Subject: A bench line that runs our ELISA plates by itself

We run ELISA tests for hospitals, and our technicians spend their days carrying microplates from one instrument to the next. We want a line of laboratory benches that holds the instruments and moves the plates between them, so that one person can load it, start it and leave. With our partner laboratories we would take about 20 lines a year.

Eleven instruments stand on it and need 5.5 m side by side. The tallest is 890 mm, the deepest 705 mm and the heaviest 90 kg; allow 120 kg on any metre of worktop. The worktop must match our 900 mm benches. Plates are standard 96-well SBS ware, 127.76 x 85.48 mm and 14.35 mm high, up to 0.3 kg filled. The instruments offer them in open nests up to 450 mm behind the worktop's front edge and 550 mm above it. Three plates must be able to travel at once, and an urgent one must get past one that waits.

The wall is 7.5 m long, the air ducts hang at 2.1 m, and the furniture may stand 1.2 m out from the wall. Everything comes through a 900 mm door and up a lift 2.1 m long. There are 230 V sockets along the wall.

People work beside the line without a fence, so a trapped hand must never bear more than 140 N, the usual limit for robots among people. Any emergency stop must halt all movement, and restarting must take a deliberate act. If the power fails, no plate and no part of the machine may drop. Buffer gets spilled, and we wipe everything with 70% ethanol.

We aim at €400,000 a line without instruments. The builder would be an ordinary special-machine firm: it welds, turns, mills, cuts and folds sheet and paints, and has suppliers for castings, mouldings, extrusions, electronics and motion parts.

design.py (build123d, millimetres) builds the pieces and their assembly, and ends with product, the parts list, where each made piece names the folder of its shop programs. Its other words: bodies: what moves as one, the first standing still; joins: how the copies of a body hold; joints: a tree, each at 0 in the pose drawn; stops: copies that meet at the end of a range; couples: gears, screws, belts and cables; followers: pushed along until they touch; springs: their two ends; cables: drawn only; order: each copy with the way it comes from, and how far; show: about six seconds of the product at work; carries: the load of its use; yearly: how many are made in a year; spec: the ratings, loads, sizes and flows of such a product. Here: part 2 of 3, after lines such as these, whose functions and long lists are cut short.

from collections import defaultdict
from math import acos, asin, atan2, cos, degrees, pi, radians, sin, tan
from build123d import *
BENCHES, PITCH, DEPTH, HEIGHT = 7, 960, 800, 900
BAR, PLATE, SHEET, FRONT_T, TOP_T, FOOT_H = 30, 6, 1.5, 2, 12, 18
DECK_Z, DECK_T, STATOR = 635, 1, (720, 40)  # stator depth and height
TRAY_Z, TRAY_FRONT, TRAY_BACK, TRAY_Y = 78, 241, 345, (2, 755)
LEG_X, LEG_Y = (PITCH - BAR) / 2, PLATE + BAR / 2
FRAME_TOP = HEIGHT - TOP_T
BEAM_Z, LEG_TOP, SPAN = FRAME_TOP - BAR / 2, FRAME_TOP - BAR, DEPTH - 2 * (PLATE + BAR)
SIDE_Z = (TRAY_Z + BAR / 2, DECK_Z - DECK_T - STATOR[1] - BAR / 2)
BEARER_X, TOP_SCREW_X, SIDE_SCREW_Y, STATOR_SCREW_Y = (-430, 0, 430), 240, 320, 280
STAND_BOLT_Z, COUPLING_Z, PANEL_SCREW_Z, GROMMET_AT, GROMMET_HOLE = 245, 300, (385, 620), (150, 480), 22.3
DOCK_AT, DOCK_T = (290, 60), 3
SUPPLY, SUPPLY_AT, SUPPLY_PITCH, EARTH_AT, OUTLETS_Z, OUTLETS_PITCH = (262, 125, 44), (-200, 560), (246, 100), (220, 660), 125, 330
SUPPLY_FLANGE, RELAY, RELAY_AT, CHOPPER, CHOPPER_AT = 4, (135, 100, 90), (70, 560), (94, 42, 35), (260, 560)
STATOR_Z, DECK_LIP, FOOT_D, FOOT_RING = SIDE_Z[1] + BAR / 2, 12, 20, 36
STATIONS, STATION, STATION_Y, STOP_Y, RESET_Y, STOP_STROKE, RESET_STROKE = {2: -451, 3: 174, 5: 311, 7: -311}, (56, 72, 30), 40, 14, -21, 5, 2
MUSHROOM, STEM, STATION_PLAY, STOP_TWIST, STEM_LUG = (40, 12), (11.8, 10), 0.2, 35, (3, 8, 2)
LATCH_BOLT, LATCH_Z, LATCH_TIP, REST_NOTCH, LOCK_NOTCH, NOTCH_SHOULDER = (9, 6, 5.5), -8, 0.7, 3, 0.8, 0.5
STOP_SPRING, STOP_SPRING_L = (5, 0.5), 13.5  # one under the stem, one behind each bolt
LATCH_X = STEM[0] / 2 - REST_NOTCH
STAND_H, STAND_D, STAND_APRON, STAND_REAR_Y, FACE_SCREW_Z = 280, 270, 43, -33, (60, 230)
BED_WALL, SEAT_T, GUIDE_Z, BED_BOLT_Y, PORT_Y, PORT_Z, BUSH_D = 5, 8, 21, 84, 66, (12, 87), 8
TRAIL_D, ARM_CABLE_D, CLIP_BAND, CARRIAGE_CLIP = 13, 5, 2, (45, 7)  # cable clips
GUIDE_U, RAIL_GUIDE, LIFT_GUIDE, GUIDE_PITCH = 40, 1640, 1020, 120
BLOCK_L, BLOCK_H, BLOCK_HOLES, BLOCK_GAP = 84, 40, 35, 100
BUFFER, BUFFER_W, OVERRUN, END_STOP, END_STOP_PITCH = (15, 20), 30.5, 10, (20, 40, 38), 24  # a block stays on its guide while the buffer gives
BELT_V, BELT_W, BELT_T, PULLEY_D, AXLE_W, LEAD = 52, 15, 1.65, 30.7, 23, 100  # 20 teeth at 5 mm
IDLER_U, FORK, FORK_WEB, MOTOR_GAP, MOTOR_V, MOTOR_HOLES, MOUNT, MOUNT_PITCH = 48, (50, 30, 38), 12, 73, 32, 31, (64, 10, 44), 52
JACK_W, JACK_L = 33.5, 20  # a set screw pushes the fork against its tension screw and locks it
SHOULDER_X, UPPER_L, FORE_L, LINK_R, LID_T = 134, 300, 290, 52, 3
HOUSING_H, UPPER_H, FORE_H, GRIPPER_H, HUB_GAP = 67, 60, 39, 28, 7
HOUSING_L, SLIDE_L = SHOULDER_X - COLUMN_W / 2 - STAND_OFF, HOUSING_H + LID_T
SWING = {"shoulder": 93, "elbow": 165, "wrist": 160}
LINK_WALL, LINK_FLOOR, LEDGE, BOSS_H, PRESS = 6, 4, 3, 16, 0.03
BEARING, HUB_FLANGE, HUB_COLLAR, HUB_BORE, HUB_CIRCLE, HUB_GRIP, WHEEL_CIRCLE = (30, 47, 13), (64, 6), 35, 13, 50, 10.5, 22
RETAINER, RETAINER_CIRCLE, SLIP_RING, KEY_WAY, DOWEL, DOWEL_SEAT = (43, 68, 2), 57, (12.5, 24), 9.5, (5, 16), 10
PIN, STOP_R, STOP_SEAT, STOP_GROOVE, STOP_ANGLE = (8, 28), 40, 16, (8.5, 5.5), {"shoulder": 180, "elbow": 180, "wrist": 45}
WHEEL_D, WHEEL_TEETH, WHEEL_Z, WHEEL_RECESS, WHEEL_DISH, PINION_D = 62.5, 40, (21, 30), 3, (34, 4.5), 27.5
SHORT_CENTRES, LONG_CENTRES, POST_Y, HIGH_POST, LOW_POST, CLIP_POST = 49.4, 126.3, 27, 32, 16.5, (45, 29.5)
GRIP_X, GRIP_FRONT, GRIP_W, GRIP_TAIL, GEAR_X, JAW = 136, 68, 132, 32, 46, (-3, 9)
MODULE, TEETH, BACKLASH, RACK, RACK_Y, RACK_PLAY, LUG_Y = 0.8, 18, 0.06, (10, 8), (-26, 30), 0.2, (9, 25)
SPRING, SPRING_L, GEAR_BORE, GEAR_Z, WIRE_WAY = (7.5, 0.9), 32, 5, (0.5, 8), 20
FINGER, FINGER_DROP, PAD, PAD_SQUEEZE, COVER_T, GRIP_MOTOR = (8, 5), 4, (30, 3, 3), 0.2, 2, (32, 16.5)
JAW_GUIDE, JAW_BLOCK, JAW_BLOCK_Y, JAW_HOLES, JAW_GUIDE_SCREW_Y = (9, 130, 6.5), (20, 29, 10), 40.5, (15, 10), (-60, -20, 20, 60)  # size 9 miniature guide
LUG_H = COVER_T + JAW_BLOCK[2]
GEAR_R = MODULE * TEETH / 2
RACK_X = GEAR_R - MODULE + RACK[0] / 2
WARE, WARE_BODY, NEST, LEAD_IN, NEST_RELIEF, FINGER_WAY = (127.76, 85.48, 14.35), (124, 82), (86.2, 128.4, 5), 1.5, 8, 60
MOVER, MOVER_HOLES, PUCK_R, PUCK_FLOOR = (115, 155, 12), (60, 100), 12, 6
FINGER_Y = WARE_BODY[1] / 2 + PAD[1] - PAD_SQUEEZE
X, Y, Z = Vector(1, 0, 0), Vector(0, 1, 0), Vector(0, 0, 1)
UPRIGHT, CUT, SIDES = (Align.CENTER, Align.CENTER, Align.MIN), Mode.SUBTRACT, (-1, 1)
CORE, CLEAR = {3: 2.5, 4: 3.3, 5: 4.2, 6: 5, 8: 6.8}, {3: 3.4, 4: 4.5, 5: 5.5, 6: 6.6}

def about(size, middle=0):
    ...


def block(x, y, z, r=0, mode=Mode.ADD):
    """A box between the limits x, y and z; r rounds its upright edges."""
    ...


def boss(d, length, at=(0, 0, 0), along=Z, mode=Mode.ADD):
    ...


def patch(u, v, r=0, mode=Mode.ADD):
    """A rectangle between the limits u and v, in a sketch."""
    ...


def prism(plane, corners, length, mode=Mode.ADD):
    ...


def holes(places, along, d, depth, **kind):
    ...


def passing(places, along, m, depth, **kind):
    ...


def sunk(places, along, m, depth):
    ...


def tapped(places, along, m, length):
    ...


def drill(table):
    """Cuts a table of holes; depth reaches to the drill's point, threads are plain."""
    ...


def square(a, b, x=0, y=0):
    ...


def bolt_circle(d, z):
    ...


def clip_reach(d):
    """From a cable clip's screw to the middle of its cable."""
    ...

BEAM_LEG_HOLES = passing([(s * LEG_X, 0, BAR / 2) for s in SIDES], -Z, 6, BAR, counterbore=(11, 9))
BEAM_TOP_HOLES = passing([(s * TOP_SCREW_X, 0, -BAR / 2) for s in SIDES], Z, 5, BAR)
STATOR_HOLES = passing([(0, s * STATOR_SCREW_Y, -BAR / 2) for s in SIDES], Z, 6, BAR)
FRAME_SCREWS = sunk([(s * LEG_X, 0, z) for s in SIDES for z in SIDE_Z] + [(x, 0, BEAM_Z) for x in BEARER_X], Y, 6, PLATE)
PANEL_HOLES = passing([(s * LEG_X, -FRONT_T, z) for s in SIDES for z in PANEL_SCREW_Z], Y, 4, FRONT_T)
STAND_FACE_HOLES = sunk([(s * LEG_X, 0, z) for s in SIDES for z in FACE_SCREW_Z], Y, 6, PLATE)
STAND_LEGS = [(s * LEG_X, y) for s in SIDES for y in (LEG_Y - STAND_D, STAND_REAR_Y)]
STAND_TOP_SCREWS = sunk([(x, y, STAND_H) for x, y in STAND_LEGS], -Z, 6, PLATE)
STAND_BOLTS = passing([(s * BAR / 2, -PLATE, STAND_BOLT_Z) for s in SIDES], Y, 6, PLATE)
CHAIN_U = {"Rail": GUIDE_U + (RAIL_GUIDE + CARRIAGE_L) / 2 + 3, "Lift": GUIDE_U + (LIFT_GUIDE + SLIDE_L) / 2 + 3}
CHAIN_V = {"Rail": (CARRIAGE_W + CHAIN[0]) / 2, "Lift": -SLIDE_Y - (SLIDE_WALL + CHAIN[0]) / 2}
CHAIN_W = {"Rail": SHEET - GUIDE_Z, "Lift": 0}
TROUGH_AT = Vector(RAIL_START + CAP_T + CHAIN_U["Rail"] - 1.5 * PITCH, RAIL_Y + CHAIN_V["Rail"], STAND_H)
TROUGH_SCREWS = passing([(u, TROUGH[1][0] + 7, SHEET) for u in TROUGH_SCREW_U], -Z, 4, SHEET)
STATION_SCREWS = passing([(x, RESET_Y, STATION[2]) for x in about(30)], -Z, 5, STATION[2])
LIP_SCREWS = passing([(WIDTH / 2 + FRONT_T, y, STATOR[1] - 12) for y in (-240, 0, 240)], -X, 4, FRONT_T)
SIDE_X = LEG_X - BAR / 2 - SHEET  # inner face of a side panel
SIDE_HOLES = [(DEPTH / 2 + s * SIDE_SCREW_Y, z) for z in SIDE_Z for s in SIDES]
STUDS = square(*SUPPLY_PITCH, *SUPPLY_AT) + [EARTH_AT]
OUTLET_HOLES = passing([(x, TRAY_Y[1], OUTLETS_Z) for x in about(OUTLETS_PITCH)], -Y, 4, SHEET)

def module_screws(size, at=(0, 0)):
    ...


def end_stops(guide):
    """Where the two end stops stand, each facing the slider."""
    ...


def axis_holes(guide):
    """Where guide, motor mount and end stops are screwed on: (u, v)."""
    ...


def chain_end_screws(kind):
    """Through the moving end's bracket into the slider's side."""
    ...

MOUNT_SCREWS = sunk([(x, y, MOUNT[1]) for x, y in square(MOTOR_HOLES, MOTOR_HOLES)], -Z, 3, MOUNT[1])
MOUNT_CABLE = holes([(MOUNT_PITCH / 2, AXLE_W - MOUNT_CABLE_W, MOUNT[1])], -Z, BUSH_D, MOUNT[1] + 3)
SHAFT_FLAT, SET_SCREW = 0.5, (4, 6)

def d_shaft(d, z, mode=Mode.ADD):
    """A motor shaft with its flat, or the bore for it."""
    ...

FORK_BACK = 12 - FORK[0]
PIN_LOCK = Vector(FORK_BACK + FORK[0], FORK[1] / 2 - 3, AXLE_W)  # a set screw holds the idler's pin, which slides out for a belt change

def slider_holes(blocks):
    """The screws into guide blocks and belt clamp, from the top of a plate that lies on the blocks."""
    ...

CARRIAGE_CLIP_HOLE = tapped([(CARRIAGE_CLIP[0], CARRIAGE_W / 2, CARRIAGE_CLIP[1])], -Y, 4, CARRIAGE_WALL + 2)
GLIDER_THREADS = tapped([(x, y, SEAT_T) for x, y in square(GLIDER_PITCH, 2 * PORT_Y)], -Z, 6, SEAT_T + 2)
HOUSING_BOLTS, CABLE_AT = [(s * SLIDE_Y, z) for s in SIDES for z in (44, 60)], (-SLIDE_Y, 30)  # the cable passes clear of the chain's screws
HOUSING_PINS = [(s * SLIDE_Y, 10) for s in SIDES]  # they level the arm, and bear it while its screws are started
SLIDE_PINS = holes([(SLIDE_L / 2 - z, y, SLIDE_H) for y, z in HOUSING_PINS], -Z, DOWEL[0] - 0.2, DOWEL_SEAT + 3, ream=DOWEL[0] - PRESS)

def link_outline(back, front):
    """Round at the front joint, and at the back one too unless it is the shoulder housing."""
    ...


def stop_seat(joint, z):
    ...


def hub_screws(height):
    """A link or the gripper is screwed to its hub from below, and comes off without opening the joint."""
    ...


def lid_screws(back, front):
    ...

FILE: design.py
# back, front, height, the joint at its front, that joint's belt centres and motor posts
LINKS = {"housing": (-HOUSING_L, 0, HOUSING_H, "shoulder", SHORT_CENTRES, HIGH_POST),
         "upper": (0, UPPER_L, UPPER_H, "elbow", LONG_CENTRES, HIGH_POST),
         "fore": (0, FORE_L, FORE_H, "wrist", LONG_CENTRES, LOW_POST)}
HANGS_ON = {"upper": "shoulder", "fore": "elbow"}
HOUSING_HOLES = (passing([(-HOUSING_L, y, z) for y, z in HOUSING_BOLTS], X, 5, LINK_WALL) + holes([(-HOUSING_L, *CABLE_AT)], X, BUSH_D, LINK_WALL + 3)
                 + holes([(-HOUSING_L, y, z) for y, z in HOUSING_PINS], X, DOWEL[0] - 0.2, 10, ream=DOWEL[0] + 0.03))
CABLE_DIP, RETAINER_SCREWS = 10, passing(bolt_circle(RETAINER_CIRCLE, RETAINER[2]), -Z, 4, RETAINER[2])


def clip_seat(front):
    return front - CLIP_POST[0], -clip_reach(ARM_CABLE_D), CLIP_POST[1]


def link_threads(name):
    back, front, height, _, centres, post = LINKS[name]
    return (tapped([(x, y, height) for x, y in lid_screws(back, front)], -Z, 3, 9) + tapped([(front - centres, s * POST_Y, post) for s in SIDES], -Z, 4, 11)
            + ([] if back else stop_seat(HANGS_ON[name], height) + tapped([clip_seat(front)], -Z, 4, 9)))


def link_low_holes(name):
    back, front, height = LINKS[name][:3]
    return tapped([front * X + p for p in bolt_circle(RETAINER_CIRCLE, 0)], Z, 4, BOSS_H + 2) + ([] if back else hub_screws(height))


def stop_arc(joint):
    """The angles at which the groove for the next link's stop pin begins and ends."""
    return about(2 * (SWING[joint] - degrees((STOP_GROOVE[0] - PIN[0]) / 2 / STOP_R)), STOP_ANGLE[joint])


def link(name):
    back, front, height, joint, centres, post = LINKS[name]
    with BuildPart() as part:
        extrude(link_outline(back, front), height)
        with BuildSketch(Plane.XY.offset(BOSS_H)) as room:
            offset(link_outline(back, front), -LINK_WALL)
            if not back:  # seats of hub and stop pin
                Circle(HUB_FLANGE[0] / 2, mode=CUT)
                patch((-LINK_R, 0), about(2 * LINK_R), mode=CUT)
            fillet([v for v in vertices() if v.X < 1], 6.5)
        extrude(amount=height, mode=CUT)
        if not back:  # the floor stays thick round the bearing only
            with BuildSketch(Plane.XY.offset(LINK_FLOOR)):
                add(room.sketch_local)
                patch((front - LINK_R, front + LINK_R), about(2 * LINK_R), mode=CUT)
                fillet(vertices().group_by(Axis.X)[-1], 6.5)
            extrude(amount=BOSS_H, mode=CUT)
        for s in SIDES:
            boss(10, post, (front - centres, s * POST_Y, 0))
        boss(BEARING[1] - 4, BOSS_H, (front, 0, 0), mode=CUT)
        boss(BEARING[1] - PRESS, BOSS_H, (front, 0, LEDGE), mode=CUT)
        with BuildSketch():
            SlotArc(Edge.make_circle(STOP_R, Plane((front, 0, 0)), *stop_arc(joint)), STOP_GROOVE[0])
        extrude(amount=STOP_GROOVE[1], dir=Z, mode=CUT)
        if not back:  # cables leave the hub's bore by this way
            block((-8, LINK_R), about(16), (height - CABLE_DIP, height), 7.99, CUT)
            boss(10, CLIP_POST[1] - BOSS_H, clip_seat(front), -Z)
        drill(link_threads(name) + link_low_holes(name) + (HOUSING_HOLES if back else []))
    return part.part


def lid_holes(name):
    return passing([(x, y, LID_T) for x, y in lid_screws(*LINKS[name][:2])], -Z, 3, LID_T)


def lid(name):
    back, front = LINKS[name][:2]
    with BuildPart() as part:
        extrude(link_outline(back, front), LID_T)
        if not back:  # open to the rear, so that it slides off the built arm
            boss(HUB_FLANGE[0] + 1, LID_T, mode=CUT)
            block((-LINK_R, 0), about(HUB_FLANGE[0] + 1), (0, LID_T), mode=CUT)
            fillet(edges().filter_by(Axis.Z).group_by(Axis.X)[0], 1.5)
        drill(lid_holes(name))
    return part.part


def make_shoulder_housing():
    return link("housing")


def make_upper_arm():
    return link("upper")


def make_forearm():
    return link("fore")


def make_shoulder_lid():
    return lid("housing")


def make_upper_arm_lid():
    return lid("upper")


def make_forearm_lid():
    return lid("fore")


# The hub's steps, from its flange up: diameter and height reached
HUB_STEPS = [HUB_FLANGE, (HUB_COLLAR, HUB_GAP + LEDGE), (BEARING[0] + 0.01, HUB_GAP + BOSS_H - 0.5), (BEARING[0] - 0.05, HUB_GAP + BOSS_H + WHEEL_RECESS - 0.5)]
HUB_HOLES = tapped(bolt_circle(HUB_CIRCLE, 0), Z, 5, HUB_FLANGE[1] + 2)
HUB_THREADS = tapped(bolt_circle(WHEEL_CIRCLE, HUB_STEPS[-1][1]), -Z, 4, 11)


def make_hub():
    with BuildPart() as part:
        for (d, top), low in zip(HUB_STEPS, [0] + [z for _, z in HUB_STEPS]):
            boss(d, top - low, (0, 0, low))
        boss(HUB_BORE, top, mode=CUT)
        drill(HUB_HOLES + HUB_THREADS)
    return part.part


GROOVE_R, GROOVE_DEPTH, GROOVE_FLARE, TIP_R = 1.6, 2.2, 6, 0.45  # HTD 5M pulley groove
GROOVE_AT, DISH_Z = WHEEL_D / 2 - GROOVE_DEPTH + GROOVE_R, WHEEL_Z[1] - WHEEL_DISH[1]
WHEEL_WEB = DISH_Z - BOSS_H - WHEEL_RECESS
WHEEL_SCREWS = passing(bolt_circle(WHEEL_CIRCLE, DISH_Z), -Z, 4, WHEEL_WEB)  # they clamp the bearing's inner ring


def make_joint_wheel():
    with BuildSketch() as groove:
        with BuildLine():
            root = CenterArc((GROOVE_AT, 0), GROOVE_R, 90 + GROOVE_FLARE, 180 - 2 * GROOVE_FLARE)
            a, b = PolarLine(root @ 0, 2, GROOVE_FLARE), PolarLine(root @ 1, 2, -GROOVE_FLARE)
            Line(a @ 1, b @ 1)
        make_face()
    with BuildPart() as part:
        with BuildSketch(Plane.XY.offset(WHEEL_Z[0])):
            Circle(WHEEL_D / 2)
            with PolarLocations(0, WHEEL_TEETH):
                add(groove.sketch, mode=CUT)
            fillet([v for v in vertices() if Vector(v).length > WHEEL_D / 2 - 0.01], TIP_R)
        extrude(amount=WHEEL_Z[1] - WHEEL_Z[0], dir=Z)
        boss(HUB_COLLAR, WHEEL_Z[0] - BOSS_H, (0, 0, BOSS_H))
        boss(BEARING[0], WHEEL_RECESS, (0, 0, BOSS_H), mode=CUT)
        boss(*WHEEL_DISH, (0, 0, DISH_Z), mode=CUT)  # sinks the screws' heads under the cable
        boss(SLIP_RING[0] + 0.1, WHEEL_Z[1], mode=CUT)
        drill(WHEEL_SCREWS)
    return part.part


def ring(inside, outside, height):
    with BuildPart() as part:
        boss(outside, height)
        boss(inside, height, mode=CUT)
    return part.part


def make_bearing_retainer():
    with BuildPart() as part:
        add(ring(*RETAINER))
        drill(RETAINER_SCREWS)
    return part.part


def make_slip_ring():
    with BuildPart() as part:
        boss(*SLIP_RING, along=-Z)
        boss(ARM_CABLE_D, 2)
    return part.part


def make_flat_motor(size, shaft_z):
    """Flat gearmotor with two slotted ears, by which its belt is tensioned; z = 0 under the ears."""
    with BuildPart() as part:
        block(*size, 10)
        with BuildSketch():
            SlotOverall(2 * POST_Y + 14, 14, rotation=90)
            with GridLocations(0, 2 * POST_Y, 1, 2):
                SlotOverall(7.5, CLEAR[4], mode=CUT)
        extrude(amount=3)
        boss(8.05, shaft_z[1] - shaft_z[0], (0, 0, shaft_z[0]), mode=CUT)
    return part.part


# ---------------------------------------------------------------- gripper: x toward the fingers, z from the body's underside

JAW_FRAMES = {"left": Pos(GEAR_X, 0, 0), "right": Pos(GEAR_X, 0, 0) * Rot(0, 0, 180)}
COVER_SCREW = passing([(10 - GRIP_TAIL, 0, -COVER_T)], Z, 3, COVER_T)
JAW_GUIDE_SCREWS = passing([(GEAR_X, y, -COVER_T - JAW_GUIDE[2]) for y in JAW_GUIDE_SCREW_Y], Z, 3, JAW_GUIDE[2] + COVER_T, counterbore=(6, 3.5))
JAW_BLOCK_THREADS = tapped([(x, y, -LUG_H) for x, y in square(*JAW_HOLES, y=JAW_BLOCK_Y)], Z, 3, 3.6)
MOTOR_Z = RACK[1] + 0.5
GRIP_MOTOR_THREADS = tapped([(0, s * 11, GRIP_MOTOR[1]) for s in SIDES], -Z, 3, 7)
GRIP_MOTOR_HOLES = sunk([(GEAR_X, h["at"][1], GRIPPER_H) for h in GRIP_MOTOR_THREADS], -Z, 3, GRIPPER_H - MOTOR_Z - GRIP_MOTOR[1])
GRIPPER_TOP_HOLES = stop_seat("wrist", GRIPPER_H) + GRIP_MOTOR_HOLES + holes([(0, 0, GRIPPER_H)], -Z, 10, 14)  # the motor's plug lies under the hub
GRIPPER_LOW_HOLES = tapped([(*h["at"][:2], 0) for h in COVER_SCREW + JAW_GUIDE_SCREWS], Z, 3, 8) + hub_screws(GRIPPER_H)
LUG_SCREWS = [(RACK_X, LUG_Y[0] + 4), (RACK_X, LUG_Y[1] - 4)]


def gripper_outline():
    with BuildSketch() as outline:
        Circle(GRIP_TAIL)
        patch((0, GEAR_X), about(2 * GRIP_TAIL))
        patch((2 * GEAR_X - GRIP_FRONT, GRIP_FRONT), about(GRIP_W), 6)
        fillet([v for v in vertices() if abs(abs(v.Y) - GRIP_TAIL) < 0.1 and v.X > 1], 9)
    return outline.sketch


def make_gripper_body():
    with BuildPart() as part:
        extrude(gripper_outline(), GRIPPER_H)
        boss(GRIP_MOTOR[0] + 0.6, MOTOR_Z + GRIP_MOTOR[1], (GEAR_X, 0, 0), mode=CUT)
        block((-5, GEAR_X), about(10), (0, WIRE_WAY), 4.9, CUT)  # cable way
        for s in SIDES:
            block(about(RACK[0] + 2 * RACK_PLAY, GEAR_X + s * RACK_X), sorted((s * (RACK_Y[0] + JAW[0] - 3), s * (RACK_Y[1] + SPRING_L))), (0, RACK[1] + RACK_PLAY), 1.6, CUT)
        drill(GRIPPER_TOP_HOLES + GRIPPER_LOW_HOLES)
    return part.part


def make_gripper_cover():
    with BuildPart() as part:
        extrude(gripper_outline(), -COVER_T)
        for s in SIDES:  # the ends of these windows stop the racks
            block(about(RACK[0] + 0.8, GEAR_X + s * RACK_X), sorted((s * (LUG_Y[0] + JAW[0]), s * (LUG_Y[1] + JAW[1]))), (-COVER_T, 0), mode=CUT)
        drill(COVER_SCREW + JAW_GUIDE_SCREWS + holes(bolt_circle(HUB_CIRCLE, 0), -Z, KEY_WAY, COVER_T + 4))
    return part.part


def make_jaw_guide():
    with BuildPart() as part:
        block(about(JAW_GUIDE[0], GEAR_X), about(JAW_GUIDE[1]), (-COVER_T - JAW_GUIDE[2], -COVER_T))
        drill(JAW_GUIDE_SCREWS)
    return part.part


def make_jaw_block():
    with BuildPart() as part:
        block(about(JAW_BLOCK[0]), about(JAW_BLOCK[1], JAW_BLOCK_Y), (-LUG_H, -COVER_T - 2))
        block(about(JAW_GUIDE[0] + 0.04), about(JAW_GUIDE[1]), (-COVER_T - JAW_GUIDE[2] - 0.02, 0), mode=CUT)
        drill(JAW_BLOCK_THREADS)
    return part.part


def make_grip_motor():
    with BuildPart() as part:
        boss(*GRIP_MOTOR)
        boss(GEAR_BORE + 0.02, 8, mode=CUT)
        drill(GRIP_MOTOR_THREADS)
    return part.part


def make_pinion():
    base, root, tip = GEAR_R * cos(radians(20)), GEAR_R - 1.25 * MODULE, GEAR_R + MODULE
    half = (pi * MODULE / 2 - BACKLASH) / 2 / GEAR_R + tan(radians(20)) - radians(20)
    flank = [(r, half - tan(acos(base / r)) + acos(base / r)) for r in (base + (tip - base) * i / 4 for i in range(5))]
    with BuildSketch() as tooth:
        with BuildLine():
            a, b = (Spline([(r * cos(t), s * r * sin(t)) for r, t in flank]) for s in SIDES)
            Line(a @ 1, b @ 1)
            Polyline(a @ 0, (0, 0), b @ 0)
        make_face()
    with BuildPart() as part:
        with BuildSketch(Plane.XY.offset(GEAR_Z[0])):
            Circle(root)
            with PolarLocations(0, TEETH):
                add(tooth.sketch)
        extrude(amount=GEAR_Z[1] - GEAR_Z[0])
        d_shaft(GEAR_BORE, GEAR_Z, CUT)
    return part.part


RACK_GAPS = [i * pi * MODULE for i in range(-6, 4)]
RACK_THREADS = tapped([(x, y, -LUG_H) for x, y in LUG_SCREWS], Z, 3, 8.5)


def make_rack():
    wide, narrow = (pi * MODULE / 4 + BACKLASH / 2 + k * MODULE * tan(radians(20)) for k in (1, -1.25))
    with BuildPart() as part:
        block(about(RACK[0], RACK_X), RACK_Y, (RACK_PLAY, RACK[1]))  # its finger carries it, clear of body and cover
        block(about(RACK[0], RACK_X), LUG_Y, (-LUG_H, RACK_PLAY))
        with BuildSketch():
            with Locations([(GEAR_R, y) for y in RACK_GAPS]):
                Polygon((-MODULE, -wide), (1.25 * MODULE, -narrow), (1.25 * MODULE, narrow), (-MODULE, wide), align=None)
        extrude(amount=RACK[1], mode=CUT)
        drill(RACK_THREADS)
    return part.part


FINGER_Z = (-LUG_H - FINGER[1], -LUG_H)
PAD_Z = FINGER_Z[0] - FINGER_DROP


def finger_holes(s):
    """The screws into the rack, and those into the guide block."""
    return [sunk([(GEAR_X + s * x, s * y, FINGER_Z[0]) for x, y in row], Z, 3, FINGER[1]) for row in (LUG_SCREWS, square(*JAW_HOLES, y=JAW_BLOCK_Y))]


def finger(s):
    (x0, x1), (heel, tip) = about(RACK[0], GEAR_X + s * RACK_X), about(PAD[0] + 2, GRIP_X)
    (b0, b1), lug, seat, back = about(JAW_BLOCK[0] + 5, GEAR_X), LUG_Y[0] - 1, JAW_BLOCK_Y - JAW_BLOCK[1] / 2, FINGER_Y + FINGER[0]
    root = [(b0, seat), (x0, seat), (x0, lug), (x1, lug)] if s > 0 else [(x0, lug), (x1, lug), (x1, seat), (b1, seat)]
    corners = [*root, (root[-1][0], FINGER_Y), (tip, FINGER_Y), (tip, back - 2), (heel, back), (root[0][0], back)]
    hollows = [(x0 if s > 0 else x1, s * seat, 0), (root[-1][0], s * FINGER_Y, 0)]
    with BuildPart() as part:
        with BuildSketch(Plane.XY.offset(PAD_Z)):
            Polygon(*[(x, s * y) for x, y in corners[::s]], align=None)
            fillet([v for v in vertices() if abs(v.X - heel) > 0.1 and min(map(v.distance_to, hollows)) > 0.1], 1)
            fillet([v for v in vertices() if min(map(v.distance_to, hollows)) < 0.1], 4.5)
        extrude(amount=FINGER[1] + FINGER_DROP, dir=Z)
        block((0, heel), about(GRIP_W), (PAD_Z, FINGER_Z[0]), mode=CUT)  # only the tip dips into a nest's finger way
        drill(sum(finger_holes(s), []))
    return part.part


def make_left_finger():
    return finger(1)


def make_right_finger():
    return finger(-1)


def make_finger_pad():
    with BuildPart() as part:
        Box(*PAD)
    return part.part


# ---------------------------------------------------------------- puck and plate

PUCK_SCREWS = sunk([(x, y, 0) for x, y in square(*MOVER_HOLES)], -Z, 4, PUCK_FLOOR)
MOVER_THREADS = tapped([(x, y, MOVER[2]) for x, y in square(*MOVER_HOLES)], -Z, 4, 7.5)


def nest(size=(NEST[0] + 12, NEST[1] + 12), r=3):
    """SBS nest, its long sides along y; z = 0 under the plate."""
    with BuildPart() as part:
        block(about(size[0]), about(size[1]), (-PUCK_FLOOR, NEST[2]), r)
        block(about(NEST[0]), about(NEST[1]), (0, NEST[2]), mode=CUT)
        chamfer(faces().sort_by(Axis.Z)[-1].inner_wires()[0].edges(), LEAD_IN)
        for x, y in square(*NEST[:2]):
            boss(NEST_RELIEF, NEST[2], (x, y, 0), mode=CUT)
        block(about(size[0]), about(FINGER_WAY), (0, NEST[2]), mode=CUT)  # open to the fingers
    return part.part


def make_puck():
    with BuildPart() as part:
        add(nest(MOVER, PUCK_R))
        drill(PUCK_SCREWS)
    return part.part


def make_mover():
    with BuildPart() as part:
        block(about(MOVER[0]), about(MOVER[1]), (0, MOVER[2]), PUCK_R)
        drill(MOVER_THREADS)
    return part.part


def make_microplate():
    with BuildPart() as part:
        block(about(WARE[0]), about(WARE[1]), (0, 2.41), 3.18)
        block(about(WARE_BODY[0]), about(WARE_BODY[1]), (0, WARE[2]), 2)
        block(about(WARE_BODY[0] - 3), about(WARE_BODY[1] - 3), (0, 2.4), mode=CUT)
        with Locations((0, 0, 3.5)), GridLocations(9, 9, 12, 8):
            Cylinder(3.4, WARE[2], align=UPRIGHT, mode=CUT)
    return part.part


# ---------------------------------------------------------------- instruments, from their front left corner

# The lighter instruments' feet: x, y and height; the rear ones stand in rings on the worktop
FEET = {"Dispenser": ((22, 395), (25, 295), 10), "Plate reader": ((27, 406), (35, 445), 18), "Plate washer": ((50, 325), (35, 385), 15),
        "Plate sealer": ((30, 195), (35, 345), 16), "Plate peeler": ((60, 375), (35, 525), 18)}
# Where an arm sets a plate down
NESTS = {"Incubator": Pos(672, 297, 204) * Rot(0, 0, 90), "Plate washer": Pos(100, 85, 125), "Plate sealer": Pos(121, 51, 124),
         "Plate peeler": Pos(72, -20, 121), "Plate hotel": Pos(-176, 220, 213)}


def make_foot_ring():
    return ring(FOOT_D + 0.2, FOOT_RING, DOCK_T)


def feet(x, y, h, d=FOOT_D):
    for u in x:
        for v in y:
            boss(d, h + 1, (u, v, 0))


def front_relief(x, z, y, r=3, mode=CUT):
    """A window in a front face, or with Mode.ADD a raised panel."""
    with BuildSketch(Plane.XZ.offset(-y[1])) as shape:
        patch(x, z, r)
    extrude(shape.sketch, y[1] - y[0], mode=mode)


def door(x, z, y=0):
    front_relief(x, z, (y, y + 3))
    front_relief((x[0] + 3, x[1] - 3), (z[0] + 3, z[1] - 3), (y, y + 3), 1, Mode.ADD)


def make_bath():
    with BuildPart() as part:
        block((0, 195), (0, 400), (10, 368), 8)
        block((3, 192), (3, 397), (368, 372), 6)
        block((0, 195), (0, 400), (372, 391), 8)
        feet((22, 173), (25, 375), 10, 24)
        front_relief((23, 166), (20, 216), (0, 40))
        for i in range(1, 10):
            block((23, 166), (0, 4), about(4, 20 + 19.6 * i))
        for x in (52, 68, 100, 132):
            block(about(5, x), (0, 4), (20, 216))
        block((50, 185), (100, 260), (391, 410), 10)
        prism(Plane.YZ.offset(57), [(125, 410), (250, 410), (250, 578), (130, 578), (110, 560), (110, 440)], 121)
        front_relief((75, 160), (470, 548), (110, 113))
        boss(14, 45, (175, 240, 428), X)
        boss(22, 14, (206, 240, 428), X)
    return part.part


def make_incubator():
    with BuildPart() as part:
        block((0, 590), (90, 690), (10, 886), 12)
        chamfer(faces().sort_by(Axis.Z)[-1].edges(), 8)
        block((105, 549), (0, 90), (7, 884), 14)
        feet((40, 550), (130, 650), 10, 40)
        front_relief((153, 352), (622, 857), (-14, 0), 20, Mode.ADD)
        front_relief((194, 306), (669, 797), (-14, -10))
        front_relief((194, 306), (764, 772), (-14, -10), 1, Mode.ADD)
        prism(Plane.XZ, [(441, 7), (444, 7), (488, 450), (497, 884), (494, 884), (485, 450)], -3, CUT)
        block((12, 105), (90, 93), about(3, 297), mode=CUT)
        for z in (620, 790):
            block((549, 578), (50, 90), (z, z + 70), 6)
        block((590, 746), about(102, 297), (196, 204), 4)  # transfer nest
        add(NESTS["Incubator"] * nest())
    return part.part


def make_dispenser():
    with BuildPart() as part:
        prism(Plane.YZ, [(0, 10), (320, 10), (320, 92), (70, 92), (70, 62), (8, 62)], 417)
        prism(Plane.XZ.offset(-320), [(25, 92), (400, 92), (385, 190), (70, 190), (45, 165)], 200)
        feet(*FEET["Dispenser"])
        front_relief((217, 369), (100, 180), (120, 135), 6)
        block((109, 188), (55, 120), (119, 170), 4)
        boss(8, 32, (150, 90, 170))
        block((179, 227), (-14, 20), (22, 64), 4)
        block((230, 400), (30, 70), (62, 74), 4)
        boss(42, 108, (-22, 60, 20))
        block((-56, 5), (32, 88), (62, 80), 10)
        block((400, 432), (150, 230), (40, 112), 8)
    return part.part


def make_reader():
    with BuildPart() as part:
        prism(Plane.YZ, [(0, 18), (480, 18), (480, 456), (50, 456), (0, 403)], 433)
        feet(*FEET["Plate reader"])
        door((23, 212), (247, 374))
        door((23, 212), (68, 116))
        front_relief((26, 36), (280, 330), (0, 8))
    return part.part


def make_washer():
    with BuildPart() as part:
        prism(Plane.YZ, [(0, 15), (420, 15), (420, 290), (210, 290), (110, 245), (10, 123)], 375)
        prism(Plane.YZ, [(0, 123), (170, 123), (215, 182), (420, 182), (420, 300), (0, 300)], 205, CUT)
        prism(Plane.XZ, [(0, 60), (24, 190), (0, 190)], -420, CUT)
        prism(Plane.XZ, [(375, 150), (375, 300), (368, 300), (355, 290), (368, 265)], -420, CUT)
        add(NESTS["Plate washer"] * nest())
        block((165, 195), (60, 150), (105, 135), 3)
        feet(*FEET["Plate washer"])
    return part.part


def make_liquid_handler():
    with BuildPart() as part:
        block((0, 644), (0, 560), (4, 768), 28)
        fillet(faces().sort_by(Axis.Z)[-1].edges(), 12)
        feet((50, 594), (50, 510), 4, 40)
        front_relief((64, 582), (169, 503), (0, 500), 2)
        front_relief((193, 441), (567, 716), (-12, 0), 4, Mode.ADD)
        for edge, corner in ((64, 0), (582, 644)):
            prism(Plane.XZ, [(edge, 503), (corner, 453), (corner, 449), (edge, 499)], -30, CUT)
    return part.part


def make_sealer():
    with BuildPart() as part:
        block((0, 225), (0, 380), (16, 447), 20)
        feet(*FEET["Plate sealer"])
        front_relief((22, 206), (377, 512), (-25, 70), 22, Mode.ADD)
        front_relief((42, 186), (410, 492), (-25, -17), 6)
        block((48, 127), (60, 200), (447, 535), 6)
        front_relief((38, 200), (62, 326), (0, 4))
        front_relief((53, 189), (102, 212), (0, 200))
        block((68, 174), (-20, 200), (102, 124), 5)  # plate drawer
        add(NESTS["Plate sealer"] * nest())
    return part.part


def make_peeler():
    with BuildPart() as part:
        block((0, 408), (0, 560), (121, 417), 8)
        block((8, 400), (10, 550), (18, 121), 8)
        feet(*FEET["Plate peeler"])
        block((0, 130), (0, 300), (121, 215), mode=CUT)
        block((0, 8), (60, 300), (121, 215))
        block((15, 150), (-94, 40), (105, 117), 12)
        add(NESTS["Plate peeler"] * nest())
        block((25, 120), (-60, 20), (18, 105), 6)
        front_relief((187, 374), (28, 108), (-6, 10), 10, Mode.ADD)
        door((210, 330), (45, 92), -6)
    return part.part


def make_hotel():
    with BuildPart() as rack:
        block((135, 255), about(96), (120, 658))
        block((141, 255), about(80), (128, 646), mode=CUT)
    with BuildPart() as part:
        block((0, 689), (0, 600), (31, 113), 6)
        feet((24, 665), (30, 570), 31, 16)
        feet((24, 665), (30, 570), 10, 44)
        for x in (287, 483):
            front_relief((x, x + 97), (51, 72), (0, 4))
        boss(500, 9, (414, 300, 113))  # carousel
        boss(280, 520, (414, 300, 113))
        with Locations((414, 300)), PolarLocations(0, 10, 8):
            add(rack.part)
        block((52, 104), (195, 245), (113, 741), 4)  # mast and lift
        block((66, 90), (195, 203), (280, 720), mode=CUT)
        block((35, 118), (175, 260), (212, 275), 4)
        block((-10, 140), (200, 330), (200, 214), 6)
        block((5, 20), (240, 300), (214, 308))
        block((5, 60), (240, 300), (290, 308))
        boss(62, 70, (182, 20, 142), Y)
        block((-40, 0), (170, 270), (60, 118), 4)  # transfer nest on its arm
        block((-196, -20), (200, 240), (115, 124))
        block((-196, -165), (200, 240), (124, 206))
        block((-244, -109), about(144, 220), (206, 213), 6)
        add(NESTS["Plate hotel"] * nest())
    return part.part


# ---------------------------------------------------------------- fasteners

HEADS = {"ISO4762": {3: (5.5, 3), 4: (7, 4), 5: (8.5, 5), 6: (10, 6)}, "ISO7380": {3: (5.7, 1.65), 4: (7.6, 2.2), 5: (9.5, 2.75), 6: (10.5, 3.3)}}


def make_screw(name):
    standard, size = name.split()
    m, length = map(float, size.lstrip("M").split("x"))
    if standard == "ISO10642":
        head = [(m / 2, -0.62 * m), (1.12 * m, 0), (0, 0)]
    else:
        d, h = (9.1, 4) if standard == "TAPPING" else HEADS[standard][m]
        head = [(m / 2, 0), (d / 2, 0), *([(d / 2, h)] if standard == "ISO4762" else [(d / 2, 0.3 * h), (d / 4, h)]), (0, h)]
    tip = [(0, -length), (0.5, -length), (m / 2, 0.8 * m - length)] if standard == "TAPPING" else [(0, -length), (m / 2, -length)]
    with BuildPart() as part:
        with BuildSketch(Plane.XZ):
            Polygon(*tip, *head, align=None)
        revolve()
    return part.part


def make_nut(m, across, height):
    with BuildPart() as part:
        with BuildSketch():
            RegularPolygon(across / 2, 6, major_radius=False)
            Circle(m / 2, mode=CUT)
        extrude(amount=height)
    return part.part


def make_set_screw(m, length):
    with BuildPart() as part:
        boss(m, length, along=-Z)
        chamfer(edges().sort_by(Axis.Z)[0], 0.5)
    return part.part


def make_round(d, length):
    with BuildPart() as part:
        boss(d, length)
    return part.part


# ---------------------------------------------------------------- where each copy goes, and in which order

places, bodies, groups = defaultdict(list), defaultdict(list, frame=[]), defaultdict(list)
joins, joints, stops, couples, followers, springs, cables, aside, site = [], [], [], [], [], [], [], [], []
worktops = {}
HERE = Location()


class Stage:
    """Fits copies to one body, placed in one frame, and notes the steps under a group built aside, or on site."""

    def __init__(self, frame, body="frame", group=None):
        self.frame, self.body, self.group = frame, body, group
        self.steps = groups[group] if group else site

    def at(self, place=HERE, body=None):
        return Stage(self.frame * place, body or self.body, self.group)

    def point(self, *p):
        return [round(c, 3) for c in (self.frame * Pos(*p)).position]

    def way(self, v):
        return [round(c, 6) for c in (self.frame * Pos(v)).position - self.frame.position]

    def put(self, piece, *spots, way=Z, travel=100, unit=False, **how):
        names = []
        for spot in spots or [HERE]:
            places[piece].append(self.frame * spot)
            names.append(f"{piece}-{len(places[piece])}")
        bodies[self.body] += names
        if unit:  # comes with the piece before it
            self.steps[-1]["put"] += names
        else:
            self.steps.append({"put": list(names), **(how or {"from": self.way(way), "travel": travel})})
        return names if len(names) > 1 else names[0]

    def screw(self, piece, table, *further):
        along, length = Vector(table[0]["along"]), float(SCREWS[piece].rpartition("x")[2])
        seats = [Location(Plane(Vector(h["at"]) + along * h.get("counterbore", (0, 0))[1], z_dir=-along)) for h in table]
        return self.put(piece, *seats, path=[self.way(move) for move in (-along * (length + 12), *further)])

    def clip(self, piece, at, out, toward):
        """Screws a cable clip onto a face; toward points from the screw to the cable."""
        seat = self.at(Location(Plane(at, x_dir=toward.cross(out), z_dir=out)))
        seat.put(piece, travel=20)
        seat.screw("Panel screw", passing([(0, 0, CLIP_BAND)], -Z, 4, CLIP_BAND))
        return seat

    def take(self, group, *path):
        aside.append({"group": group, "steps": groups[group]})
        self.steps.append({"put": ["@" + group], "path": [self.way(move) for move in path]})

    def lead(self, at, way):
        """A point on a cable's way."""
        return [self.body, self.point(*at), self.way(way)]

    def joint(self, name, kind, axis=Z, at=(0, 0, 0), **more):
        """A joint on this body; the body that it moves bears its name."""
        joints.append({"name": name, "type": kind, "on": self.body, "moves": name, "at": self.point(*at), "axis": self.way(axis), **more})
        return joints[-1]


# Every screw of the robots is set in thread-locking compound
SCREWS = {"Frame screw": "ISO10642 M6x55", "Leg screw": "ISO4762 M6x35", "Stator screw": "ISO4762 M6x40", "Worktop screw": "TAPPING 4.8x38",
          "Side screw": "ISO7380 M5x25", "Panel screw": "ISO7380 M4x8", "Coupling bolt": "ISO4762 M6x70", "Flush screw": "ISO10642 M6x20",
          "Port screw": "ISO10642 M6x30", "Stand bolt": "ISO7380 M6x35", "Bed screw": "ISO7380 M6x12", "Block screw": "ISO4762 M6x14",
          "Clamp screw": "ISO4762 M4x16", "Mount screw": "ISO10642 M5x20", "Motor screw": "ISO10642 M3x16", "Tension screw": "ISO4762 M6x45",
          "Foot screw": "ISO7380 M5x25", "Small screw": "ISO7380 M3x8", "Housing screw": "ISO4762 M5x16", "Hub screw": "ISO4762 M5x16",
          "Ear screw": "ISO4762 M4x12", "Grip motor screw": "ISO10642 M3x8", "Finger screw": "ISO10642 M3x12", "Guide screw": "ISO10642 M6x16",
          "Wheel screw": "ISO4762 M4x16", "Chain screw": "ISO7380 M4x10", "Retainer screw": "ISO7380 M4x12", "Board screw": "ISO7380 M3x6",
          "Jaw guide screw": "ISO4762 M3x12", "Jaw screw": "ISO10642 M3x8", "Puck screw": "ISO10642 M4x12"}


def cable(d, *through, finish="black rubber"):
    cables.append({"d": d, "finish": finish, "through": list(through)})


def terminal(i, size, at, end, y, way):
    """A lead at one end of a unit in the tray of bench i."""
    return Stage(Pos((i - BENCHES // 2) * PITCH + at[0], at[1], TRAY_Z + SHEET)).lead((end * size[0] / 2, y, size[2] / 2), way)


def supply_terminal(i, y, way=X):
    return terminal(i, (SUPPLY[0] - 32, *SUPPLY[1:]), SUPPLY_AT, 1, y, way)


def relay_terminal(i, end, y, way=X):
    return terminal(i, RELAY, RELAY_AT, end, y, way)


def stator_socket(i, x, way):
    return Stage(Pos((i - BENCHES // 2) * PITCH, 0, 0)).lead((x, 725, STATOR_Z + STATOR[1] - 12), way)


def stop_spring(s, body, at, along):
    """A spring of the stop station, from a moving body to its seat in the box."""
    spring = s.put("Stop spring", Location(Plane(at, z_dir=along)), unit=True)
    springs.append({"copy": spring, "from": [body, s.point(*at)], "to": [s.body, s.point(*Vector(at) + along * STOP_SPRING_L)]})


def latch_bolt(s, name, button):
    """The stem's ramp drives the bolt out, and at the stroke's end it drops behind the shoulder. A twist lifts it off the notch's floor again."""
    bolt = s.at(body=name).put("Latch bolt", unit=True)
    stop_spring(s, name, (LATCH_BOLT[0], 0, LATCH_BOLT[2] / 2), X)
    s.joint(name, "slide", X, (LATCH_BOLT[0] / 2, 0, LATCH_BOLT[2] / 2), range=[0, REST_NOTCH])
    followers.append({"joint": name, "between": [bolt, button], "toward": -1})
    return bolt


def stop_station(s, i):
    """Its cable follows the beam and the nearest leg down to the bench's safety relay."""
    x, n = STATIONS[i + 1], len(places["Stop switch"]) + 1
    box, k = s.at(Pos(x, STATION_Y, HEIGHT)), 1 if x > 0 else -1
    switch, top = box.put("Stop switch"), box.at(Pos(0, STOP_Y, STATION[2]))
    button = top.at(body=f"stop {n}").put("Stop button", unit=True)
    stop_spring(top, f"stop {n}", (0, 0, -STEM[1]), -Z)
    bolts = [latch_bolt(top.at(Rot(0, 0, angle) * Pos(LATCH_X, 0, LATCH_Z)), f"{side} latch {n}", button) for side, angle in (("right", 0), ("left", 180))]
    box.at(body=f"reset {n}").put("Reset button", Pos(0, RESET_Y, STATION[2]), unit=True)
    box.screw("Worktop screw", STATION_SCREWS)
    top.joint(f"stop {n}", "turn-slide", -Z, range={"slide": [0, STOP_STROKE], "turn": [0, STOP_TWIST]}, holds_by=[bolts[0], button])
    box.joint(f"reset {n}", "slide", -Z, (0, RESET_Y, STATION[2]), range=[0, RESET_STROKE], holds_by="hand")
    leg, behind = k * (LEG_X - BAR / 2 - 3), PLATE + BAR + 3
    along = [s.lead((u, behind, z), k * X) for u, z in ((x + k * 25, BEAM_Z), (leg - k * 70, BEAM_Z), (leg - k * 32, LEG_TOP - 3))] * (abs(leg - x) > 100)
    cable(4, box.lead((0, STOP_Y, 0), -Z), box.lead((0, STOP_Y, -TOP_T), -Z), *along, *[s.lead((leg, LEG_Y, z), -Z) for z in (LEG_TOP - 30, GROMMET_AT[1])],
          relay_terminal(i, k, -45, -k * X))


def bench_face(s):
    s.put("Beam", Pos(0, LEG_Y, BEAM_Z), way=-Y)
    s.put("Leg", *[Pos(k * LEG_X, LEG_Y, 0) for k in SIDES], way=-Y)
    s.at(Pos(0, LEG_Y, BEAM_Z)).screw("Leg screw", BEAM_LEG_HOLES)
    s.put("Levelling foot", *[Pos(k * LEG_X, LEG_Y, 0) for k in SIDES], way=-Z)
    s.put("Face frame", way=-Y)

def bench(i):
    s = Stage(Pos((i - BENCHES // 2) * PITCH, 0, 0), group=f"bench {i + 1}")
    back = s.at(Pos(0, DEPTH, 0) * Rot(0, 0, 180))
    bench_face(back)
    s.put("Bearer", *[Pos(x, DEPTH / 2, BEAM_Z) for x in BEARER_X])
    s.put("Side rail", *[Pos(k * LEG_X, DEPTH / 2, z) for k in SIDES for z in SIDE_Z], way=-Y)
    back.screw("Frame screw", FRAME_SCREWS)
    s.put("Side panel", *[Pos(k * (SIDE_X + SHEET / 2), 0, 0) for k in SIDES], way=-Y, travel=DEPTH)
    tray = Stage(s.frame, group=f"tray {i + 1}")
    pan = tray.put("Tray")
    joins.extend([stud, pan, "press"] for stud in tray.put("Stud", *[Pos(x, y, TRAY_Z) for x, y in STUDS], way=-Z, travel=20))
    tray.put("Power supply", Pos(*SUPPLY_AT, TRAY_Z + SHEET))
    tray.put("Earth lug", Pos(*EARTH_AT, TRAY_Z + SHEET))
    tray.put("Stud nut", *[Pos(x, y, TRAY_Z + SHEET + (1 if (x, y) == EARTH_AT else SUPPLY_FLANGE)) for x, y in STUDS])
    for piece, size, at in [("Safety relay", RELAY, RELAY_AT), ("Braking chopper", CHOPPER, CHOPPER_AT)][:1 + i % 2]:  # a chopper where a robot is fed
        module = tray.at(Pos(*at, TRAY_Z + SHEET))
        module.put(piece)
        module.screw("Panel screw", module_screws(size))
    s.take(tray.group, -DEPTH * Y)
    for k in SIDES:
        s.screw("Side screw", passing([(k * (SIDE_X - (SHEET if z == SIDE_Z[0] else 0)), y, z) for y, z in SIDE_HOLES], k * X, 5, SHEET), -k * 60 * X, 950 * Z)
        s.put("Grommet", Pos(k * (SIDE_X + SHEET / 2), *GROMMET_AT) * Rot(0, 90, 0), way=-k * X, travel=20)
    s.put("Outlet strip", Pos(0, TRAY_Y[1] - SHEET, OUTLETS_Z), path=[[0, 0, 300], [0, -DEPTH, 0]])
    s.screw("Panel screw", OUTLET_HOLES)
    stator = s.put("Stator", Pos(0, DEPTH / 2, STATOR_Z), way=-Y, travel=DEPTH)
    for k in SIDES:
        s.at(Pos(k * LEG_X, DEPTH / 2, SIDE_Z[1])).screw("Stator screw", STATOR_HOLES)
    deck = s.put("Deck", path=[[0, 0, 30], [0, -DEPTH, 0]])
    corners = s.put("Dock corner", *[Pos(k * DOCK_AT[0], DOCK_AT[1], DECK_Z + DOCK_T / 2) * Rot(0, 90 + 90 * k, 0) for k in SIDES], travel=50)
    joins.extend([[deck, stator, "glue"], *[[c, deck, "glue"] for c in corners]])
    bench_face(s)
    s.screw("Frame screw", FRAME_SCREWS)
    s.put("Front panel", way=-Y)
    s.screw("Panel screw", PANEL_HOLES)
    worktops[i + 1] = s.put(f"Worktop of bench {i + 1}" if i + 1 in STATIONS else "Worktop", Pos(0, 0, FRAME_TOP))
    for side in s, back:
        side.at(Pos(0, LEG_Y, BEAM_Z)).screw("Worktop screw", BEAM_TOP_HOLES)
    if i + 1 in STATIONS:
        stop_station(s, i)
    if i in (0, BENCHES - 1):
        end = (s if i else back).at(Pos(0, DEPTH / 2, STATOR_Z))
        end.put("Deck lip", way=X)
        end.screw("Panel screw", LIP_SCREWS)
    cable(8, s.lead((0, TRAY_Y[1] - SHEET - 50, OUTLETS_Z), -Y), supply_terminal(i, 30, -X))
    cable(3, s.lead((150, TRAY_Y[1] - SHEET - 50, OUTLETS_Z), -Y), s.lead((EARTH_AT[0] - 16, EARTH_AT[1], TRAY_Z + SHEET + 2), X), finish="green rubber")
    # All drive power passes the safety relay. Any stop button trips all seven: the drives brake, 0.5 s later the contactors open, and they stay open until a reset
    cable(6, supply_terminal(i, 0), relay_terminal(i, -1, 0))
    cable(6, relay_terminal(i, 1, 40), s.lead((120, 725, 200), Z), stator_socket(i, 120, Z))
    # Coils and feedback of the contactors that cut the instruments' outlets
    cable(4, s.lead((RELAY_AT[0], RELAY_AT[1] + RELAY[1] / 2, OUTLETS_Z), Y), s.lead((RELAY_AT[0], TRAY_Y[1] - SHEET - 50, OUTLETS_Z), Y))
    if i % 2:
        cable(6, relay_terminal(i, 1, 0), terminal(i, CHOPPER, CHOPPER_AT, -1, 0, X))
    if i:  # the stop line from relay to relay, and the data bus from stator to stator; the lab's own computer runs the bus
        upper, lower = ([s.lead((x, GROMMET_AT[0], GROMMET_AT[1] + dz), X) for x in about(PITCH - 2 * SIDE_X + 20, -PITCH / 2)] for dz in (3, -3))
        cable(4, stator_socket(i - 1, 80, -Z), *upper, stator_socket(i, -80, Z))
        cable(4, relay_terminal(i - 1, 1, -38), *lower, relay_terminal(i, -1, -38))
    floor = Stage(s.frame)
    floor.take(s.group, 200 * X)
    if i:
        seal = floor.put("Deck seal", Pos(-PITCH / 2, 0, 0), in_place="poured")
        joins.extend([seal, f"Deck-{k}", "glue"] for k in (i, i + 1))
    for y in (LEG_Y, DEPTH - LEG_Y) if i else ():
        floor.screw("Coupling bolt", passing([(BAR - PITCH / 2, y, COUPLING_Z)], -X, 6, BAR))
        floor.put("Nut", Location(Plane((-BAR - PITCH / 2, y, COUPLING_Z), z_dir=-X)), way=-X, travel=25)


def stand(i):
    s = Stage(Pos((i + 0.5 - BENCHES // 2) * PITCH, 0, 0), group=f"stand {i + 1}")
    s.put("Stand top")
    s.put("Stand leg", *[Pos(x, y, 0) for x, y in STAND_LEGS], way=-Z)
    s.screw("Flush screw", STAND_TOP_SCREWS)
    s.at(Pos(0, -STAND_D, 0)).put("Stand face", way=-Y)
    s.at(Pos(0, -STAND_D, 0)).screw("Port screw", STAND_FACE_HOLES)
    s.put("Levelling foot", *[Pos(x, y, 0) for x, y in STAND_LEGS], way=-Z)
    if i % 2:
        s.at(Pos(TROUGH_AT)).put("Chain trough")
        s.at(Pos(TROUGH_AT)).screw("Panel screw", TROUGH_SCREWS)
    Stage(s.frame).take(s.group, -300 * Y)
    Stage(s.frame).screw("Stand bolt", STAND_BOLTS)


def fit_bush(s, wall, at, out):
    joins.append([s.put("Cable bush", Location(Plane(at, z_dir=out)), way=out, travel=8), wall, "press"])


def fit_pulley(s, piece, bore, way=Z):
    pulley = s.put(piece, way=way)
    s.put("Set screw", Location(Plane((bore / 2 - SHAFT_FLAT + SET_SCREW[1], 0, 0), z_dir=X)), way=X, travel=20)
    return pulley


def belt_axis(base, name, kind, guide, slider, blocks, u):
    """Guide, slider and belt drive as one cartridge, with the slider at u. Returns the slider's joint, the guide blocks and the chain's two ends."""
    s = Stage(base.frame, base.body, name + " drive")
    motor_u, across = GUIDE_U + guide + MOTOR_GAP, Rot(-90, 0, 0)
    s.put(kind + " guide")
    riders = s.at(body=name).put(kind + " block", *[Pos(u + b, 0, 0) for b in blocks], unit=True)
    moving = s.at(Pos(u, 0, BLOCK_H), name)
    plate = moving.put(slider)
    moving.screw("Block screw", slider_holes(blocks)[0])
    if kind == "Rail":
        moving.clip("Trailing clip", CARRIAGE_CLIP_HOLE[0]["at"], Y, Z)
        moving.put("Glider", *[Pos(h["at"]) for h in GLIDER_THREADS])
    else:
        joins.extend([pin, plate, "press"] for pin in moving.put("Dowel", *[Pos(h["at"]) * Pos(0, 0, -DOWEL_SEAT) for h in SLIDE_PINS]))
    anchor = s.at(Pos(CHAIN_U[kind], CHAIN_V[kind], CHAIN_W[kind]))
    end = anchor.at(Pos(u - GUIDE_U - guide / 2, 0, 0), name)
    anchor.put(kind + " chain", way=Y if CHAIN_V[kind] > 0 else -Y)
    end.put(kind + " chain end", unit=True)
    end.screw("Chain screw", chain_end_screws(kind))
    drive, shaft_body = s.at(Pos(motor_u, MOTOR_V, AXLE_W) * across), name + " motor"
    mount = drive.put("Motor mount")
    if kind == "Rail":
        fit_bush(drive, mount, MOUNT_CABLE[0]["at"], Z)
    motor = drive.put(kind + " motor", way=-Z)
    shaft = drive.at(body=shaft_body).put(kind + " motor shaft", unit=True)
    drive.screw("Motor screw", MOUNT_SCREWS)
    pulley = fit_pulley(drive.at(Pos(0, 0, BELT_V - MOTOR_V), shaft_body), "Drive pulley", 8)
    tail = s.at(Pos(IDLER_U, BELT_V, AXLE_W) * across)
    idler = tail.at(body=name + " idler").put("Idler", way=-X)
    belt = tail.put(kind + " belt", in_place="wound")
    fork = s.at(Pos(IDLER_U, BELT_V, 0))
    fork.put("Tension fork", way=-X)
    tail.put("Idler pin", Pos(0, 0, -PIN[1] / 2))
    fork.put("Pin screw", Location(Plane(PIN_LOCK, z_dir=X)), way=X, travel=12)
    clamp = moving.put("Belt clamp", path=[s.way(-9 * Z), s.way(100 * Y)])
    moving.screw("Clamp screw", slider_holes(blocks)[1])
    reach = OVERRUN + BLOCK_L / 2 + max(blocks)
    slide = s.joint(name, "slide", X, (u, 0, BLOCK_H), range=[GUIDE_U + reach - u, GUIDE_U + guide - reach - u])
    if kind == "Lift":  # only the lift has a brake; without power the carriage can be pushed along its rail
        slide["holds_by"] = [motor, shaft]
    drive.joint(shaft_body, "hinge")
    tail.joint(name + " idler", "hinge")
    couples.extend([{"follows": shaft_body, "drive": name, "ratio": 360 / LEAD, "between": [pulley, clamp], "belt": belt},
                    {"follows": name + " idler", "drive": shaft_body, "between": [idler, pulley], "belt": belt}])
    return slide, riders if len(blocks) > 1 else [riders] * 2, (anchor, end)


def screw_axis(base, guide):
    """Screws the cartridge and the end stops to their seat. Returns the buffers."""
    ends = end_stops(guide)
    base.put("End stop", *ends, travel=150)
    for piece, row, m in zip(("Guide screw", "Mount screw", "Flush screw"), axis_holes(guide), (6, 5, 6)):
        base.screw(piece, sunk([(u, v, -SEAT_T) for u, v in row], Z, m, SEAT_T))
    return [end.put("Buffer", Location(Plane((0, 0, BUFFER_W), z_dir=X)), path=[end.way(10 * X), end.way(150 * Z)]) for end in map(base.at, ends)]


def jack(base):
    base.put("Jack screw", Location(Plane((IDLER_U + FORK_BACK - JACK_L, BELT_V, JACK_W), z_dir=-X)), way=-X, travel=50)


def note_stops(joint, movers, fixed):
    stops.extend({"joint": joint["name"], "at": at, "between": [a, b]} for at, a, b in zip(joint["range"], movers, fixed))


def gripper(s, n):
    body = s.put("Gripper body")
    gear = s.at(Pos(GEAR_X, 0, 0))
    motor = gear.put("Grip motor", Pos(0, 0, MOTOR_Z), way=-Z)
    shaft = gear.at(body=f"pinion {n}").put("Grip motor shaft", unit=True)
    s.screw("Grip motor screw", GRIP_MOTOR_HOLES)
    pinion = gear.at(body=f"pinion {n}").put("Pinion", way=-Z)
    gear.joint(f"pinion {n}", "hinge")
    racks = []
    for side, frame in JAW_FRAMES.items():
        jaw = s.at(frame)
        racks.append(jaw.at(body=f"{side} jaw {n}").put("Rack", way=-Z))
        spring = jaw.put("Grip spring", Location(Plane((RACK_X, RACK_Y[1], RACK[1] / 2), z_dir=Y)), way=-Z)
        springs.append({"copy": spring, "from": [f"{side} jaw {n}", jaw.point(RACK_X, RACK_Y[1], RACK[1] / 2)],
                        "to": [s.body, jaw.point(RACK_X, RACK_Y[1] + SPRING_L, RACK[1] / 2)]})
    cover = s.put("Gripper cover", way=-Z)
    s.screw("Small screw", COVER_SCREW)
    s.put("Jaw guide", way=-Z)
    for side, frame in JAW_FRAMES.items():
        s.at(frame, f"{side} jaw {n}").put("Jaw block", unit=True)
    s.screw("Jaw guide screw", JAW_GUIDE_SCREWS)
    for side, k in (("left", 1), ("right", -1)):
        jaw = s.at(body=f"{side} jaw {n}")
        bar = jaw.put(side.title() + " finger", way=-Z)
        for piece, table in zip(("Finger screw", "Jaw screw"), finger_holes(k)):
            jaw.screw(piece, table)
        pad = jaw.put("Finger pad", Pos(GRIP_X, k * (FINGER_Y - PAD[1] / 2), PAD_Z + PAD[2] / 2), way=-k * Y, travel=20)
        joins.append([pad, bar, "glue"])
    # The motor holds the jaws open only while it has current, and the springs shut them
    note_stops(s.joint(f"left jaw {n}", "slide", Y, (GEAR_X + RACK_X, 0, 0), range=list(JAW)), [racks[0]] * 2, [cover] * 2)
    s.joint(f"right jaw {n}", "slide", -Y, (GEAR_X - RACK_X, 0, 0))
    couples.extend([{"follows": f"pinion {n}", "drive": f"left jaw {n}", "ratio": degrees(1 / GEAR_R), "between": [pinion, racks[0]]},
                    {"follows": f"right jaw {n}", "drive": f"pinion {n}", "ratio": radians(GEAR_R), "between": [racks[1], pinion]}])
    return body
